We supply drive components to machine builders, who fit them into the joints of small robot arms. They need a strain wave gear reducer as a bare gear set, because each builder already has its own housing, shaft bearings, seals and grease. The set has to turn a small servo motor's speed into joint torque without play, in a short, light joint. The builder fits the motor last and secures its shaft from the side, through a window in the housing. Part of the arm's bearing support reaches into the gear from the output side.

| Subject | Target or limit |
|---|---|
| Volume | 3,000 sets a year |
| Works cost | at most €130 a set |
| Ratio | 80:1 |
| Output torque | 22 Nm rated at 2,000 rpm input; 43 Nm at start and stop; 87 Nm momentary |
| Input speed, in grease | 3,500 rpm mean, 7,300 rpm peak |
| Life | 7,000 h (L10) at rated torque and 2,000 rpm |
| Free play at output | at most 1 arcmin |
| Motor shaft off centre | up to 0.15 mm |
| Length overall | at most 36 mm |
| Mass | at most 250 g |
| Motor | 8 mm shaft with two opposite flats; 0.6 Nm continuous, 1.8 Nm short-term |
| Fixed seat | 48 H7 pilot bore, 60 mm face, 12 M3 screws on 54 mm |
| Output seat | 80 H7 recess, 12 M3 screws on 74 mm, face O-ring 65.5 x 1.5 mm |
| Seat to seat | 20 mm, both facing the motor |
| Kept free at output side | 36 mm diameter, 10 mm deep from the output seat |
| Surroundings | indoors, greased, inside a sealed joint |

All seat screws are M3, class 12.9.

## Design

## What the loads come to

At 22 Nm and an assumed efficiency of 70%, the motor must give 22 / 80 / 0.7 = 0.39 Nm. Start and stop at 43 Nm need 0.77 Nm. Both lie inside the motor's 0.6 and 1.8 Nm. The momentary 87 Nm puts 1.55 Nm through the input parts.

The wave passes any point of the flexible gear twice per input turn. In 7,000 h at 2,000 rpm that is 2 x 2,000 x 60 x 7,000 = 1.7 thousand million bends, so the flexible gear must stay below its endurance limit.

The mesh also pushes the input along its axis. The usual sum gives 2 x 87,000 / 43.2 x 0.07 x tan 20° = about 100 N at the momentary torque. The builder's motor bearings have to take this.

## Three layout choices

| Choice | Taken | Rejected, and why |
|---|---|---|
| Flexible gear | Hat: the tube turns outward into a bolted rim | Cup with an adapter plate. With 36 mm kept open inside a 41.7 mm bore, only 2.85 mm of radius is left for M3 screws. A 3 mm steel adapter also weighs about 92 g, against 43 g for the hat's rim and diaphragm, which takes the set to about 265 g |
| Wave generator | Oval cam in a thin ball bearing | Two rollers, which leave the gear's shape between them uncontrolled |
| Motor offset | Oldham coupling behind the cam, inside the flexspline | Cam fixed to the shaft: 0.15 mm off centre is more than the gap between tooth tips and roots, which at the long axis, in the balls' plane, is 0.10 mm at most. A separate coupling in front adds about 20 mm and breaks the 36 mm limit |

## Fitting 160 teeth between a bearing and a pilot bore

An oval has two lobes, so the gears differ by two teeth. For 80:1 the flexspline has 160 and the circular spline 162.

The module is squeezed from both sides. At 0.3 the circular spline's pitch circle would be 48.6 mm, larger than the 48 mm pilot. At 0.26 the flexspline's would be 41.6 mm, inside the 41.7 mm bore that the catalogue bearing asks. Module 0.27 gives pitch circles of 43.2 and 43.74 mm and leaves 0.49 mm of steel between bore and tooth root. Ovalising that band costs 210,000 x 0.247 x 3 x 0.27 / 21.1² = 94 MPa, before the tooth roots concentrate it. Module 0.28 would leave about 1.3 mm and more than double the stress.

The cam springs the flexspline out by 0.27 mm. The teeth then overlap by 0.36 mm at the long axis and pass 0.18 mm clear at the short one. Convex R1.8 flanks bed in concave R3.6 ones, so about 40 teeth can share the rated load. Each gap is 0.001 mm narrower than a free fit, which preloads the mesh.

The flexspline's teeth are 0.1 mm thinner than half a pitch and the circular spline's 0.1 mm thicker. This gives the member that bends a wide root of R0.24.

## A tube that twists little but bends easily

Forced bending stress rises with wall thickness and torsional stress falls. At 0.2 mm the tube carries 87,000 / (2π x 20.95² x 0.2) = 158 MPa of shear at 87 Nm. The diaphragm is also 0.2 mm and runs out toward a 64 mm recess, which stays inside the O-ring. At its tolerance limit of 0.16 mm it carries at most 87,000 / (2π x 21² x 0.16) = 196 MPa; tempered 42CrMo4 from bar of this size yields in shear at about 0.58 x 650 = 377 MPa. The wave should then work the bend at about 200 MPa each way, an estimate to be tested.

The tube cones as it flexes, so the deflection is larger at the mouth. The tooth gaps deepen by 0.04 mm from the balls' plane to the mouth, and the tips fall away to the tube between 5 and 11 mm from the mouth.

## Wave generator and coupling

The bearing is bought: 30.3 x 41.7 x 6.2 mm with 23 balls of 4 mm. A 0.012 mm press on the cam puts 210,000 x 0.012 / 30.3 = 83 MPa of hoop stress in its inner ring.

Its raceways are ordered at R2.06. At R2.08 the bearing would last an estimated 6,000 to 7,700 h, at worst 1,000 h too little. In the usual rating formula the closer fit to the balls raises the load rating by ((4.12 / 0.12) / (4.16 / 0.16))^0.41 = 1.12, and so the life by 1.12³ = 1.4. It also adds a little friction.

The hub passes through the cam with 0.2 mm of clearance all round. The Oldham ring has two lugs on each face, the pairs a quarter turn apart. At 1.55 Nm each lug carries 1,550 / (2 x 12.3) = 63 N, or about 15 MPa on its flank.

Lugs are 5.96 mm wide in 6 mm slots. The two pairs together allow 20 arcmin at the input, which is 0.25 arcmin at the output. With every flank at its tolerance limit it is 0.5.

Two M3x4 set screws grip the shaft's flats. They stand in the 6 mm of hub that projects in front, where a straight driver reaches them. That they hold 1.55 Nm and the 100 N of thrust isn't shown; their tightening torque and grip must be worked out before release.

## Materials and processes at 3,000 sets

The cost aim rules out hardened and ground teeth. The circular spline stays unhardened, the flexspline's steel is bought already tempered, and accuracy comes from gauging each set and finishing its cam last.

| Piece | Material | Process | What it asks of the shape |
|---|---|---|---|
| Circular spline | ductile iron | turned from hollow cast bar, drilled, tapped, broached | teeth open at both ends |
| Flexspline | 42CrMo4, tempered | turned; teeth shaped while the wall is thick; thinned last from inside; tumbled | gaps that run out above the tube, bore open to the rear |
| Cam | steel C45 | turned, slots milled, oval milled last | a collar to hold it by |
| Hub | steel C45 | turned, reamed, milled, tapped | notches through the flange |
| Oldham ring | phosphor bronze | turned, milled | lugs left from a turned collar |
| Thrust washer | brass C260 | blanked from strip | flat |
| Bearing, snap ring, set screws | steel; nylon cage | bought | standard seats |

Steel parts are only oiled, because they run greased in a sealed joint. The set has no cables or hoses; the motor shaft fills the hub's bore.

## Assembly and service

1. Press the bearing on the cam, cage spine to the rear.
2. Start the set screws in the hub. Add Oldham ring, cam with bearing, washer and snap ring. The stack keeps 0.25 mm of end float.
3. Pass the flexspline's mouth into the circular spline from behind. It is sprung slightly oval, since its round tip circle is 43.56 mm and the ring's is 43.38 mm.
4. Turn the wave generator in from the front.

Two M3 threads in the circular spline jack it out of its pilot. Cam, bearing and splines are matched, so they are replaced as a set.

## Check against the brief

| Target | Verdict |
|---|---|
| Ratio 80:1 | Met: 160 teeth, two lost per turn |
| 22 / 43 / 87 Nm | To be tested. Tube shear is 158 MPa at 87 Nm. The fixed seat's screws at 2 Nm hold 12 x 3,300 N x 0.12 x 27 mm = 128 Nm by friction; the output seat's, at 37 mm, hold 176 Nm |
| 3,500 / 7,300 rpm | To be tested in grease |
| 7,000 h life | To be tested. With raceways of R2.06 the bearing is estimated at 1.4 x 6,000 = 8,400 h to 1.4 x 7,700 = 10,800 h. Ordering them so may raise its price |
| Free play 1 arcmin | Met by calculation: 0.5 arcmin at worst, with the mesh preloaded. The wear test must show that running in leaves this preload. Hysteresis under load to be tested |
| Shaft 0.15 mm off centre | Met: 0.2 mm |
| Length 36 mm | Met: 32.5 mm |
| Mass 250 g | Met: 215 g by volume and density, a little over the 200 g aimed for |
| Motor torque | Met at the assumed 70% efficiency, which is to be tested |
| Seats, shaft, 20 mm spacing | Met in size: 48 h7 spigot, 60 mm ring, 80 h7 rim, 12 holes each on 54 and 74 mm, 8 H7 bore, 26.5 - 6.5 = 20 mm. The set screws' grip is open |
| Free space 36 x 10 mm | Met: 41.7 mm bore, 13 mm deep behind the hub |
| Cost €130 | Not costed; quotes at 3,000 sets a year must settle it. Served by the bought bearing, unhardened iron ring, bar stock and unground cam |

Weak spots remain. At 43 Nm the entering tooth tips carry high local pressure and must run in, so a wear test comes first. The flexspline's tooth roots are also estimated to work near their endurance limit there. Their stress, with the notch effect of the R0.24 root, has to be calculated before sets are supplied; if it exceeds the limit, the root must be made wider. The solid steel cam and hub are simple to make but add input inertia.

design.py (build123d, millimetres) builds the pieces and their assembly, and ends with product, the parts list, where each made piece names the folder of its shop programs. Its other words: bodies: what moves as one, the first standing still; joins: how the copies of a body hold; joints: a tree, each at 0 in the pose drawn; flexible: thin and springy; couples: gears, screws, belts and cables; order: each copy with the way it comes from, and how far; show: about six seconds of the product at work; stands: false if it is held, hung or bolted down; mounted: what a wall, door or bench holds; hosted: borne by the machine named in part_of; planet: wheels on a carrier; part_of: the larger machine; yearly: how many are made in a year; spec: the ratings, loads, sizes and flows of such a product; tolerances: datums, sizes and fits that matter, by piece.

FILE: design.py
"""Strain wave gear, hat type, component set: size 17, ratio 80.

The motor's shaft turns the hub, the Oldham ring carries the turn to the oval cam, and the cam's bearing bends the
flexspline into the circular spline at two opposite places. Each turn sets the flexspline back by two teeth.
Every piece has its axis along Z, with +Z toward the motor and z = 0 at its front face unless it says otherwise.
"""
from math import asin, cos, degrees, hypot, pi, radians, sin, sqrt

from build123d import *


# Gearing: double-arc teeth, lightly preloaded, so the mesh has no backlash
RATIO = 80
FLEX_TEETH = 2 * RATIO
SPLINE_TEETH = FLEX_TEETH + 2
MODULE = 0.27
ADDENDUM = 0.18
PRESSURE_ANGLE = 19.5  # at the pitch circle
PRELOAD = 0.001  # comes off the width of every gap; the cam is finished to suit the gauged splines
THINNING = 0.1  # the flexspline's teeth give this much of the pitch to the circular spline's, for a wide root where it bends
TEETH_L = 9  # of the circular spline
# In the balls' plane the cam springs the flexspline out by WAVE at its long axis and lets it in by as much at the short one.
# The teeth there stand 0.36 deep in each other at the long axis and pass 0.18 clear at the short one.
WAVE = MODULE
# The flexspline's convex flank beds in the circular spline's concave one; about 40 teeth share the rated torque
FLEX_CONVEX_R = 1.8
FLEX_TANGENT = 0.1  # straight, from the pitch circle to the round root
SPLINE_CONVEX_R = 0.35  # leads the entering teeth in, so that no tip lands on a tip
SPLINE_CONCAVE_R = 3.6
SPLINE_CONCAVE_ANGLE = 4
# The tube cones, so the wave is 0.31 at the mouth and 0.19 at the circular spline's rear. The flexspline's teeth are relieved
# both ways: the gaps deepen from the balls' plane to the mouth, and behind FULL_TEETH_L the tips fall away to the tube.
MOUTH_RELIEF = 0.04
FULL_TEETH_L = 5
RUN_OUT = 6

# Both bolt rings take twelve M3 screws
BOLTS = 12
BOLT_HOLE_D = 3.5
HOLE_CHAMFER = 0.2
EDGE = 0.3  # edge break and lead-in
M3, M3_PITCH = 3, 0.5

# Circular spline
SPLINE_D = 60  # h7
SPLINE_W = 6.5
SPLINE_BOLT_CIRCLE = 54
SPLINE_BOLT_ANGLE = 180 / BOLTS  # from the two jacking threads
SPIGOT_D = 48  # h7, centres the ring in the joint's housing
SPLINE_TIP_D = MODULE * SPLINE_TEETH - 2 * ADDENDUM

# Flexspline, sizes when round
FLEX_L = 26.5
FLEX_BORE = 41.7  # bored to the gauged bearing, 0 to 0.005 over
FLEX_TIP_D = MODULE * FLEX_TEETH + 2 * ADDENDUM
MOUTH_EDGE = 0.15
# Tube and diaphragm are thin and the diaphragm wide, so the wave works the bend by only 200 MPa each way, of 365 that it endures
FLEX_WALL = 0.2  # tube, bend and diaphragm
WALL_TOLERANCE = 0.02  # each way on both faces of the diaphragm, and as the tube's run-out to its bore
BEND_R = 0.8  # between tube and diaphragm
RIM_D = 80  # h7
RIM_T = 3
RIM_BORE = 64  # recess at the rear, inside the joint's O-ring 65.5 x 1.5
RIM_FILLET = 0.5
RIM_BOLT_CIRCLE = 74
RIM_BOLT_ANGLE = 18.5  # from the tooth on +X
BEVEL_D = (60.5, 64.5)  # the rim falls to the diaphragm between these, by a small step and a shallow cone
BEVEL_H = 0.2
BEVEL_STEP = 0.1

# Flexible bearing 30.3 x 41.7 x 6.2, sizes when round
BEARING_BORE = 30.3
BEARING_W = 6.2
INNER_LAND_D = 32.5
OUTER_LAND_D = 39.5
RING_EDGE = 0.2
BALLS = 23
BALL_D = 4
BALL_CIRCLE = 36
BEARING_PLAY = 0.02  # radial, as bought; the cam's press leaves 0.008 of it
RACE_R = 2.06  # close to the balls, for 12% more load rating than 2.08 gives
CAGE_D = (34, 38)
CAGE_REACH = 0.8  # of its fingers past the balls' centres
CAGE_BACK = 3  # of its spine behind them
POCKET_D = 4.15

# Cam
CAM_SHOULDER_D = 31.8  # the bearing is pressed up to it
CAM_SHOULDER_W = 0.4
CAM_COLLAR_D = 36  # keeps the cage in the bearing and takes the Oldham lugs
CAM_COLLAR_W = 2.8
CAM_W = BEARING_W + CAM_SHOULDER_W + CAM_COLLAR_W
CAM_LEAD_IN = 0.2
CAM_PRESS = 0.012  # on the diameter, matched to the ring: 80 MPa of hoop stress, and 300 N of hold against 100 of thrust
CAM_WAVE = WAVE + (BEARING_PLAY - CAM_PRESS) / 2  # takes up the bearing's play at the long axis
RECESS_D = 25.5
RECESS_DEPTH = 1

# Hub
HUB_D = 18
HUB_L = 19.5
HUB_BORE = 8  # H7, for an 8 mm motor shaft
HUB_PROJECTION = 6
HUB_CHAMFER = 0.5
HUB_FLANGE_D = 28
# Two ISO 4026 M3x4 in the projecting sleeve bear on flats of the shaft; a straight driver reaches them with the gear together
SET_SCREW_L = 4
SET_SCREW_ANGLES = (12, 192)  # from the notches

# Oldham coupling
FLOAT = 0.2  # the cam centres itself by this much each way
END_FLOAT = 0.25  # of ring, cam and washer between the hub's flange and the snap ring
OLDHAM_D = 30
OLDHAM_T = 2
SLOT_W = 6
SLOT_DEPTH = 2.1  # in the cam; the collar stays whole toward the cage
NOTCH_R = 1.6  # corners of the hub's notches
LUG_PLAY = 0.04  # any ring slides in any cam and hub
FLANK_TOLERANCE = 0.01  # each way, on every flank of lugs, slots and notches
LUG_H = 2
LUG_D = (22.6, 28)

# Thrust washer, and snap ring DIN 471 18 x 1.2 in its groove 17 x 1.3
WASHER_D = 24.5
WASHER_BORE = 18.2
WASHER_T = 0.8
GROOVE_D, GROOVE_W = 17, 1.3
CLIP_T = 1.2
CLIP_BACK = 2.4  # width opposite the gap
CLIP_NECK = 1.3  # width beside the ears
CLIP_EAR = 3.9
CLIP_EYE_D = 1.9
CLIP_EYE_SPAN = 5.8
CLIP_GAP = 2

# Places along the axis, from the circular spline's front face
CAM_Z = 0  # cam and bearing are flush with the flexspline's mouth
BALL_Z = CAM_Z - BEARING_W / 2
OLDHAM_Z = CAM_Z - CAM_W
WASHER_Z = CAM_Z - RECESS_DEPTH + WASHER_T
GROOVE_Z = WASHER_Z + CLIP_T + END_FLOAT  # its front wall
CLIP_Z = GROOVE_Z - (GROOVE_W - CLIP_T) / 2
HUB_SLEEVE_L = HUB_PROJECTION - OLDHAM_Z + OLDHAM_T
GROOVE_AT = HUB_PROJECTION - GROOVE_Z  # from the hub's face
SET_SCREW_AT = GROOVE_AT / 2
RIM_AT = FLEX_L - RIM_T
DIAPHRAGM_AT = RIM_AT + BEVEL_H
RIM_FLOOR_AT = DIAPHRAGM_AT + FLEX_WALL
BEND_AT = DIAPHRAGM_AT - BEND_R
BAND_L = FULL_TEETH_L + RUN_OUT
TUBE_D = FLEX_BORE + 2 * FLEX_WALL
FLOAT_BORE = HUB_D + 2 * FLOAT
NOTCH_AT = FLOAT_BORE / 2

WAVE_ANGLE = 80  # the long axis; it falls on a gap of the circular spline
BALL_ANGLE = 6
CLIP_ANGLE = 268


def polar(r, angle):
    return r * cos(radians(angle)), r * sin(radians(angle))


def corners(sketch, *points):
    """The corners of a sketch that lie at these points."""
    return [sketch.vertices().sort_by_distance(point)[0] for point in points]


def tooth_gap(teeth, way, height, convex_r, tangent=0, concave_r=0, concave_angle=0):
    """One gap on +X. Each flank is a convex arc above the pitch circle, and a tangent or a concave arc below it; the root is round.
    way is 1 for outer teeth, -1 for inner ones."""
    at_pitch = Vector(MODULE * teeth / 2, (pi * MODULE / 2 + way * THINNING - PRELOAD) / 2)
    up = Vector(way, 0).rotate(Axis.Z, way * PRESSURE_ANGLE)
    past_tip = degrees(asin(sin(radians(PRESSURE_ANGLE)) + (height + 0.01) / convex_r)) - PRESSURE_ANGLE
    with BuildSketch(mode=Mode.PRIVATE) as gap:
        with BuildLine():
            head = JernArc(at_pitch, up, convex_r, way * past_tip)
            foot = Line(at_pitch, at_pitch - up * tangent) if tangent else JernArc(at_pitch, -up, concave_r, way * concave_angle)
            in_air = Line(head @ 1, head @ 1 + (way * ADDENDUM, 0))
            mirror(about=Plane.XZ)
            Line(in_air @ 1, ((in_air @ 1).X, -(in_air @ 1).Y))
            TangentArc(foot @ 1, ((foot @ 1).X, -(foot @ 1).Y), tangent=foot % 1)
        make_face()
    return gap.sketch


def flexspline_gap():
    return tooth_gap(FLEX_TEETH, 1, ADDENDUM + MOUTH_RELIEF, FLEX_CONVEX_R, tangent=FLEX_TANGENT)


def spline_gap():
    return tooth_gap(SPLINE_TEETH, -1, ADDENDUM, SPLINE_CONVEX_R, concave_r=SPLINE_CONCAVE_R, concave_angle=SPLINE_CONCAVE_ANGLE)


def oval(d, wave=WAVE):
    """Half axes of a circle of diameter d as the cam bends it; the long one lies along X."""
    return d / 2 + wave, d / 2 - wave


def ball_centres():
    """The balls ride evenly spaced on the inner ring's oval raceway."""
    a, b = oval(BALL_CIRCLE + CAM_PRESS, CAM_WAVE)
    angles = [BALL_ANGLE + 360 * k / BALLS for k in range(BALLS)]
    return [polar(a * b / hypot(b * cos(radians(t - WAVE_ANGLE)), a * sin(radians(t - WAVE_ANGLE))), t) for t in angles]


def make_circular_spline():
    tip, spigot, outside = SPLINE_TIP_D / 2, SPIGOT_D / 2, SPLINE_D / 2
    with BuildPart() as spline:
        with BuildSketch(Plane.XZ) as section:
            Polygon((tip, 0), (tip, -TEETH_L), (spigot, -TEETH_L), (spigot, -SPLINE_W), (outside, -SPLINE_W), (outside, 0), align=None)
            chamfer(corners(section, (tip, 0), (tip, -TEETH_L), (spigot, -TEETH_L), (outside, -SPLINE_W), (outside, 0)), EDGE)
        revolve(axis=Axis.Z)
        # Bolt holes and the two M3 jacking threads, chamfered at both faces
        with Locations(Plane.XY, Plane.XY.offset(-SPLINE_W).reverse()):
            with PolarLocations(SPLINE_BOLT_CIRCLE / 2, BOLTS, SPLINE_BOLT_ANGLE):
                CounterSinkHole(BOLT_HOLE_D / 2, BOLT_HOLE_D / 2 + HOLE_CHAMFER, SPLINE_W, 90)
            with PolarLocations(SPLINE_BOLT_CIRCLE / 2, 2):
                CounterSinkHole(M3 / 2, M3 / 2 + HOLE_CHAMFER, SPLINE_W, 90)
        # Inner teeth, a gap on +X
        with BuildSketch():
            with PolarLocations(0, SPLINE_TEETH):
                add(spline_gap())
        extrude(amount=-TEETH_L, mode=Mode.SUBTRACT)
    return spline.part


def make_flexspline():
    """The gear's spring, drawn at rest: round, as it is machined. The wave generator presses its teeth into mesh by WAVE."""
    bore, tube, tip, recess, rim = FLEX_BORE / 2, TUBE_D / 2, FLEX_TIP_D / 2, RIM_BORE / 2, RIM_D / 2
    # One gap, straight behind the balls' plane and deepening from there to the mouth
    with BuildPart() as gap:
        middle = Pos(Z=BALL_Z) * flexspline_gap()
        extrude(middle, amount=BAND_L + BALL_Z, dir=(0, 0, -1))
        extrude(middle, amount=2 * hypot(MOUTH_RELIEF, BALL_Z), dir=(-MOUTH_RELIEF, 0, -BALL_Z))
    with BuildPart() as flex:
        # Toothed band, tube, diaphragm and rim
        with BuildSketch(Plane.XZ) as section:
            Polygon((bore, 0), (bore, -RIM_FLOOR_AT), (recess, -RIM_FLOOR_AT), (recess, -FLEX_L), (rim, -FLEX_L), (rim, -RIM_AT),
                    (BEVEL_D[1] / 2, -RIM_AT), (BEVEL_D[1] / 2 - BEVEL_STEP, -RIM_AT - BEVEL_STEP), (BEVEL_D[0] / 2, -DIAPHRAGM_AT),
                    (tube, -DIAPHRAGM_AT), (tube, -BAND_L), (tip, -FULL_TEETH_L), (tip, 0), align=None)
            fillet(corners(section, (tube, -DIAPHRAGM_AT)), BEND_R)
            fillet(corners(section, (bore, -RIM_FLOOR_AT)), BEND_R + FLEX_WALL)
            fillet(corners(section, (recess, -RIM_FLOOR_AT)), RIM_FILLET)
            chamfer(corners(section, (recess, -FLEX_L), (rim, -FLEX_L), (rim, -RIM_AT)), EDGE)
            chamfer(corners(section, (bore, 0), (tip, 0)), MOUTH_EDGE)
        revolve(axis=Axis.Z)
        # Bolt holes, chamfered at both faces
        with PolarLocations(RIM_BOLT_CIRCLE / 2, BOLTS, RIM_BOLT_ANGLE):
            with Locations(Plane.XY.offset(-RIM_AT), Plane.XY.offset(-FLEX_L).reverse()):
                CounterSinkHole(BOLT_HOLE_D / 2, BOLT_HOLE_D / 2 + HOLE_CHAMFER, RIM_T, 90)
        # Outer teeth, a tooth on +X
        with PolarLocations(0, FLEX_TEETH, 180 / FLEX_TEETH):
            add(gap.part, mode=Mode.SUBTRACT)
    return flex.part


def make_cam():
    with BuildPart() as cam:
        # Oval seat of the bearing, with its lead-in and shoulder
        with BuildSketch():
            Ellipse(*oval(BEARING_BORE + CAM_PRESS, CAM_WAVE))
        extrude(amount=-BEARING_W)
        chamfer(cam.edges().group_by(Axis.Z)[-1], CAM_LEAD_IN)
        with BuildSketch(Plane.XY.offset(-BEARING_W)):
            Circle(CAM_SHOULDER_D / 2)
        extrude(amount=-CAM_SHOULDER_W)
        with BuildSketch(Plane.XY.offset(-CAM_W)):
            Circle(CAM_COLLAR_D / 2)
        extrude(amount=CAM_COLLAR_W)
        chamfer(cam.edges().filter_by(GeomType.CIRCLE).group_by(SortBy.RADIUS)[-1], EDGE)
        # Recess for the washer, and the bore that floats on the hub
        CounterBoreHole(FLOAT_BORE / 2, RECESS_D / 2, RECESS_DEPTH)
        chamfer(cam.edges().filter_by(GeomType.CIRCLE).group_by(Axis.Z)[0].sort_by(SortBy.RADIUS)[0], EDGE)
        # Slots for the Oldham ring, across the collar on the short axis
        with BuildSketch(Plane.XY.offset(-CAM_W)):
            Rectangle(SLOT_W, 2 * CAM_COLLAR_D)
        extrude(amount=SLOT_DEPTH, mode=Mode.SUBTRACT)
    return cam.part


def make_oldham_ring():
    """z = 0 is the disc's front face."""
    with BuildPart() as ring:
        with BuildSketch():
            Circle(OLDHAM_D / 2)
            Circle(FLOAT_BORE / 2, mode=Mode.SUBTRACT)
        extrude(amount=-OLDHAM_T)
        chamfer(ring.edges().filter_by(GeomType.CIRCLE), EDGE)
        # Two lugs on each face, the pairs a quarter turn apart
        for z, height, turn in ((0, LUG_H, 90), (-OLDHAM_T, -LUG_H, 0)):
            with BuildSketch(Plane.XY.offset(z)):
                Circle(LUG_D[1] / 2)
                Circle(LUG_D[0] / 2, mode=Mode.SUBTRACT)
                Rectangle(OLDHAM_D, SLOT_W - LUG_PLAY, rotation=turn, mode=Mode.INTERSECT)
            extrude(amount=height)
        # Lead-in on the lugs' flanks
        flanks = ring.edges().filter_by(GeomType.LINE).group_by(Axis.Z)
        chamfer(flanks[0] + flanks[-1], EDGE)
    return ring.part


def radial(angle, r):
    """A place on the hub's set screw plane, its Z pointing outward."""
    return Location((0, 0, -SET_SCREW_AT), angle) * Location((r, 0, 0), (0, 90, 0))


def make_hub():
    with BuildPart() as hub:
        with BuildSketch(Plane.XZ) as section:
            Polygon((HUB_BORE / 2, 0), (HUB_BORE / 2, -HUB_L), (HUB_FLANGE_D / 2, -HUB_L), (HUB_FLANGE_D / 2, -HUB_SLEEVE_L),
                    (HUB_D / 2, -HUB_SLEEVE_L), (HUB_D / 2, 0), align=None)
            chamfer(corners(section, (HUB_BORE / 2, 0), (HUB_BORE / 2, -HUB_L), (HUB_D / 2, 0)), HUB_CHAMFER)
            chamfer(corners(section, (HUB_FLANGE_D / 2, -HUB_L), (HUB_FLANGE_D / 2, -HUB_SLEEVE_L)), EDGE)
            with Locations((GROOVE_D / 2, -GROOVE_AT)):
                Rectangle(HUB_D, GROOVE_W, align=(Align.MIN, Align.MAX), mode=Mode.SUBTRACT)
        revolve(axis=Axis.Z)
        # Notches for the Oldham ring
        with BuildSketch(Plane.XY.offset(-HUB_SLEEVE_L)):
            with PolarLocations(NOTCH_AT, 2):
                RectangleRounded(HUB_FLANGE_D / 2, SLOT_W, NOTCH_R, align=(Align.MIN, Align.CENTER))
        extrude(amount=HUB_SLEEVE_L - HUB_L, mode=Mode.SUBTRACT)
        # M3 threads of the set screws
        with Locations(*[radial(a, HUB_D / 2) for a in SET_SCREW_ANGLES]):
            CounterSinkHole(M3 / 2, M3 / 2 + HOLE_CHAMFER, HUB_D / 2, 90)
    return hub.part


def make_thrust_washer():
    with BuildPart() as washer:
        with BuildSketch():
            Circle(WASHER_D / 2)
            Circle(WASHER_BORE / 2, mode=Mode.SUBTRACT)
        extrude(amount=-WASHER_T)
    return washer.part


def make_snap_ring():
    """DIN 471 18 x 1.2 as it sits in its groove, the gap toward +X."""
    seat = GROOVE_D / 2
    with BuildPart() as clip:
        with BuildSketch() as outline:
            Circle(seat + CLIP_EAR)
            Rectangle(GROOVE_D, CLIP_EYE_SPAN + CLIP_EAR, align=(Align.MIN, Align.CENTER), mode=Mode.INTERSECT)
            with Locations(((CLIP_NECK - CLIP_BACK) / 2, 0)):
                Circle(seat + (CLIP_BACK + CLIP_NECK) / 2)
            fillet([v for v in outline.vertices() if abs(v.Y) > CLIP_GAP], CLIP_NECK)
            Circle(seat, mode=Mode.SUBTRACT)
            Rectangle(GROOVE_D, CLIP_GAP, align=(Align.MIN, Align.CENTER), mode=Mode.SUBTRACT)
            with Locations((sqrt((seat + CLIP_EAR / 2) ** 2 - (CLIP_EYE_SPAN / 2) ** 2), 0)):
                with GridLocations(0, CLIP_EYE_SPAN, 1, 2):
                    Circle(CLIP_EYE_D / 2, mode=Mode.SUBTRACT)
        extrude(amount=-CLIP_T)
    return clip.part


def ring_section(inside_d, outside_d, race_centre):
    """A bearing ring's section, the balls' plane at z = 0; the raceway's arc is struck from race_centre."""
    with BuildSketch(Plane.XZ, mode=Mode.PRIVATE) as section:
        with Locations(((inside_d + outside_d) / 4, 0)):
            Rectangle((outside_d - inside_d) / 2, BEARING_W)
        chamfer(section.vertices(), RING_EDGE)
        with Locations((race_centre, 0)):
            Circle(RACE_R, mode=Mode.SUBTRACT)
    return section.sketch


def make_inner_ring():
    """Pressed on the cam, it keeps the cam's oval, and land and raceway swell by the press."""
    section = ring_section(BEARING_BORE, INNER_LAND_D + CAM_PRESS, (BALL_CIRCLE - BALL_D + CAM_PRESS) / 2 + RACE_R)
    with BuildPart() as ring:
        sweep(Pos(X=CAM_WAVE) * section, path=Edge.make_ellipse(*oval(BALL_CIRCLE, CAM_WAVE)), is_frenet=True)
    return ring.part


def make_outer_ring():
    """It turns and flexes with the flexspline and is drawn at rest like it, so the balls at the long axis stand WAVE into it."""
    section = ring_section(OUTER_LAND_D, FLEX_BORE, (BALL_CIRCLE + BALL_D + BEARING_PLAY) / 2 - RACE_R)
    with BuildPart() as ring:
        revolve(section, axis=Axis.Z)
    return ring.part


def make_ball():
    with BuildPart() as ball:
        Sphere(BALL_D / 2)
    return ball.part


def make_cage():
    """A crown with its spine to the rear, the balls' plane at z = 0."""
    with BuildPart() as cage:
        with BuildSketch(Plane.XY.offset(CAGE_REACH)):
            Circle(CAGE_D[1] / 2)
            Circle(CAGE_D[0] / 2, mode=Mode.SUBTRACT)
        extrude(amount=-CAGE_REACH - CAGE_BACK)
        with PolarLocations(BALL_CIRCLE / 2, BALLS):
            Cylinder(POCKET_D / 2, BALL_D, rotation=(0, 90, 0), mode=Mode.SUBTRACT)
    return cage.part


def make_set_screw():
    """ISO 4026 M3x4."""
    with BuildPart() as screw:
        Cylinder(M3 / 2, SET_SCREW_L, align=(Align.CENTER, Align.CENTER, Align.MAX))
        chamfer(screw.edges().group_by(Axis.Z)[0], 0.35)
        with BuildSketch():
            RegularPolygon(M3 / 4, 6, major_radius=False)
        extrude(amount=-1.5, mode=Mode.SUBTRACT)
    return screw.part


if __name__ == "__main__":
    axis = Location((0, 0, RIM_D / 2), (90, 0, 0))
    wave = axis * Rot(Z=WAVE_ANGLE)
    hub = wave * Pos(Z=HUB_PROJECTION)
    ball, set_screw = make_ball(), make_set_screw()
    assembly = Compound(children=[
        axis * make_circular_spline(),  # Circular spline-1
        wave * make_flexspline(),  # Flexspline-1
        hub * make_hub(),  # Hub-1
        wave * Pos(Z=OLDHAM_Z) * make_oldham_ring(),  # Oldham ring-1
        wave * Pos(Z=CAM_Z) * make_cam(),  # Cam-1
        wave * Pos(Z=WASHER_Z) * make_thrust_washer(),  # Thrust washer-1
        axis * Location((0, 0, CLIP_Z), CLIP_ANGLE) * make_snap_ring(),  # Snap ring-1
        wave * Pos(Z=BALL_Z) * make_inner_ring(),  # Inner ring-1
        axis * Pos(Z=BALL_Z) * make_outer_ring(),  # Outer ring-1
        axis * Location((0, 0, BALL_Z), BALL_ANGLE) * make_cage(),  # Cage-1
        *[axis * Pos(x, y, BALL_Z) * ball for x, y in ball_centres()],  # Ball
        *[hub * radial(a, HUB_BORE / 2 + SET_SCREW_L) * set_screw for a in SET_SCREW_ANGLES],  # Set screw
    ])

BRIGHT = "#d2d4db steel"  # bare and oiled; teeth, bearing and coupling are greased when the joint is built
BEARING = f"flexible ball bearing {BEARING_BORE} x {FLEX_BORE} x {BEARING_W}, {BALLS} balls, raceways R{RACE_R}, radial play {BEARING_PLAY}, nylon cage"
BALL_COPIES = [f"Ball-{k + 1}" for k in range(BALLS)]
BEARING_COPIES = ["Inner ring-1", "Outer ring-1", "Cage-1", *BALL_COPIES]
CENTRE, FORWARD, BACKWARD = [0, 0, RIM_D / 2], [0, -1, 0], [0, 1, 0]

# Turns for one turn of the input, the circular spline held; a ball's are counted on the cage
OUTPUT_RATIO = (FLEX_TEETH - SPLINE_TEETH) / FLEX_TEETH
CAGE_RATIO = ((BALL_CIRCLE - BALL_D) + (BALL_CIRCLE + BALL_D) * OUTPUT_RATIO) / (2 * BALL_CIRCLE)
BALL_RATIO = (CAGE_RATIO - 1) * (BALL_CIRCLE - BALL_D) / BALL_D

# Ratings: 22 N m at 2000 rpm, 43 at start and stop, 87 for a moment; input 3500 rpm mean and 7300 peak, in grease
RATED_NM, MOMENTARY_NM = 22, 87


def flank_tolerances(width, angle, z):
    """The four flanks of a pair of Oldham lugs or slots that lies along this angle."""
    points = [Vector(end * sum(LUG_D) / 4, side * width / 2, z).rotate(Axis.Z, angle) for end in (1, -1) for side in (1, -1)]
    return [{"at": [round(c, 3) for c in point], "place": FLANK_TOLERANCE} for point in points]


product = {
    "name": "Strain wave gear reducer, hat type component set, size 17, ratio 80",
    "yearly": 3000,
    # The joint brings motor, brake, encoder, housing, seals, and the bearings of input and output
    "part_of": "robot joint",
    "stands": False,
    # Either spline may be held and the other be the output; here the circular spline is held
    "mounted": ["Circular spline-1"],
    "pieces": {
        "Circular spline": {"folder": "circular_spline", "material": "ductile iron", "finish": BRIGHT},
        "Flexspline": {"folder": "flexspline", "material": "alloy steel 42CrMo4", "finish": BRIGHT},
        "Hub": {"folder": "hub", "material": "steel C45", "finish": BRIGHT},
        "Oldham ring": {"folder": "oldham_ring", "material": "phosphor bronze", "finish": "bronze"},
        "Cam": {"folder": "cam", "material": "steel C45", "finish": BRIGHT},
        "Thrust washer": {"folder": "thrust_washer", "material": "brass C260", "finish": "#dcc48e brass"},
        "Snap ring": {"bought": "retaining ring DIN 471 18 x 1.2", "material": "spring steel", "finish": "#6f7988 steel", "flexible": True},
        "Inner ring": {"bought": BEARING, "material": "bearing steel 100Cr6", "finish": BRIGHT},
        "Outer ring": {"bought": BEARING, "material": "bearing steel 100Cr6", "finish": BRIGHT},
        "Cage": {"bought": BEARING, "material": "PA6-GF30", "finish": "#4e4244 plastic"},
        # The balls are lapped to a mirror and not plated
        "Ball": {"bought": BEARING, "material": "bearing steel 100Cr6", "finish": "chrome"},
        "Set screw": {"bought": f"ISO4026 M{M3}x{SET_SCREW_L}"},
    },
    "tolerances": {
        "Flexspline": {"datums": [[RIM_BOLT_CIRCLE / 2, 0, -FLEX_L], [FLEX_BORE / 2, 0, BALL_Z]],
                       "features": [{"at": [TUBE_D / 2, 0, -(BAND_L + BEND_AT) / 2], "size": "js7", "position": WALL_TOLERANCE},
                                    *[{"at": [(TUBE_D + RIM_BORE) / 4, 0, -z], "place": WALL_TOLERANCE} for z in (DIAPHRAGM_AT, RIM_FLOOR_AT)]]},
        "Hub": {"features": flank_tolerances(SLOT_W, 0, -HUB_SLEEVE_L - LUG_H / 2)},
        "Oldham ring": {"features": flank_tolerances(SLOT_W - LUG_PLAY, 90, LUG_H / 2)
                        + flank_tolerances(SLOT_W - LUG_PLAY, 0, -OLDHAM_T - LUG_H / 2)},
        "Cam": {"features": flank_tolerances(SLOT_W, 90, LUG_H / 2 - CAM_W)},
    },
    "bodies": {
        "circular spline": ["Circular spline-1"],
        "flexspline": ["Flexspline-1", "Outer ring-1"],
        # Ring and cam also slide on the Oldham lugs by FLOAT and along the hub by END_FLOAT
        "wave generator": ["Hub-1", "Oldham ring-1", "Cam-1", "Inner ring-1", "Thrust washer-1", "Snap ring-1", "Set screw-1", "Set screw-2"],
        "cage": ["Cage-1"],
        **{copy.lower(): [copy] for copy in BALL_COPIES},
    },
    "joins": [["Inner ring-1", "Cam-1", "press"], ["Snap ring-1", "Hub-1", "snap"]],
    "joints": [
        {"name": "input", "type": "hinge", "on": "circular spline", "moves": "wave generator", "at": CENTRE, "axis": FORWARD, "hosted": True},
        {"name": "output", "type": "hinge", "on": "circular spline", "moves": "flexspline", "at": CENTRE, "axis": FORWARD, "hosted": True},
        {"name": "cage", "type": "hinge", "on": "wave generator", "moves": "cage", "at": CENTRE, "axis": FORWARD},
        # Each ball also rises and falls by WAVE in its pocket as the oval passes
        *[{"name": copy.lower(), "type": "hinge", "on": "cage", "moves": copy.lower(), "at": [x, -BALL_Z, RIM_D / 2 + y], "axis": FORWARD}
          for copy, (x, y) in zip(BALL_COPIES, ball_centres())],
    ],
    "couples": [
        # The ratio is that of the flexspline's 160 teeth in the fixed circular spline's 162. The cam carries that mesh round, through
        # its bearing, as a carrier does its planets; the pair is named by the two members that move
        {"follows": "output", "drive": "input", "ratio": OUTPUT_RATIO, "between": ["Flexspline-1", "Cam-1"]},
        # All balls roll on the flexed outer ring; Ball-3 lies near midway between the axes, where the ring has its resting size
        {"follows": "cage", "drive": "input", "ratio": CAGE_RATIO - 1, "friction": True, "planet": True, "between": ["Ball-3", "Outer ring-1"]},
        *[{"follows": copy.lower(), "drive": "input", "ratio": BALL_RATIO, "friction": True, "planet": True, "between": [copy, "Inner ring-1"]}
          for copy in BALL_COPIES],
    ],
    "order": [
        # The bearing comes round, its cage's spine to the rear, and is squeezed oval to start it on the cam
        {"group": "cam and bearing", "steps": [{"put": ["Cam-1"]}, {"put": BEARING_COPIES, "from": FORWARD, "travel": 10}]},
        {"group": "wave generator", "steps": [
            {"put": ["Hub-1"]},
            *[{"put": [f"Set screw-{k + 1}"], "from": [cos(radians(WAVE_ANGLE + a)), 0, sin(radians(WAVE_ANGLE + a))], "travel": 12}
              for k, a in enumerate(SET_SCREW_ANGLES)],
            {"put": ["Oldham ring-1"], "from": FORWARD, "travel": 20},
            {"put": ["@cam and bearing"], "from": FORWARD, "travel": 16},
            {"put": ["Thrust washer-1"], "from": FORWARD, "travel": 10},
            {"put": ["Snap ring-1"], "from": FORWARD, "travel": 10},
        ]},
        {"put": ["Circular spline-1"]},
        {"put": ["Flexspline-1"], "from": BACKWARD, "travel": 12},
        # It is turned as it goes in, and springs the flexspline's mouth oval; the set screws stay in reach in front of it
        {"put": ["@wave generator"], "from": FORWARD, "travel": 16},
    ],
    "show": [{"move": {"input": 360}, "seconds": 2}, {"move": {"input": 3960}, "seconds": 4.5, "steady": True}],
    "spec": {
        "size": [RIM_D, HUB_PROJECTION + FLEX_L, RIM_D],
        "grams": 200,
        "mates": [["Circular spline-1", f"PCD {SPLINE_BOLT_CIRCLE}"], ["Flexspline-1", f"PCD {RIM_BOLT_CIRCLE}"]],
        "loads": [{"joint": "output", "newton_metres": MOMENTARY_NM}],
        # Torques in N mm; the input's is for an estimated efficiency of 70%
        "work": [{"drive": "input", "by": "motor", "out": "output", "travel": 360 / RATIO, "newtons": 1000 * RATED_NM,
                  "rated": round(1000 * RATED_NM / RATIO / 0.7)}],
    },
}
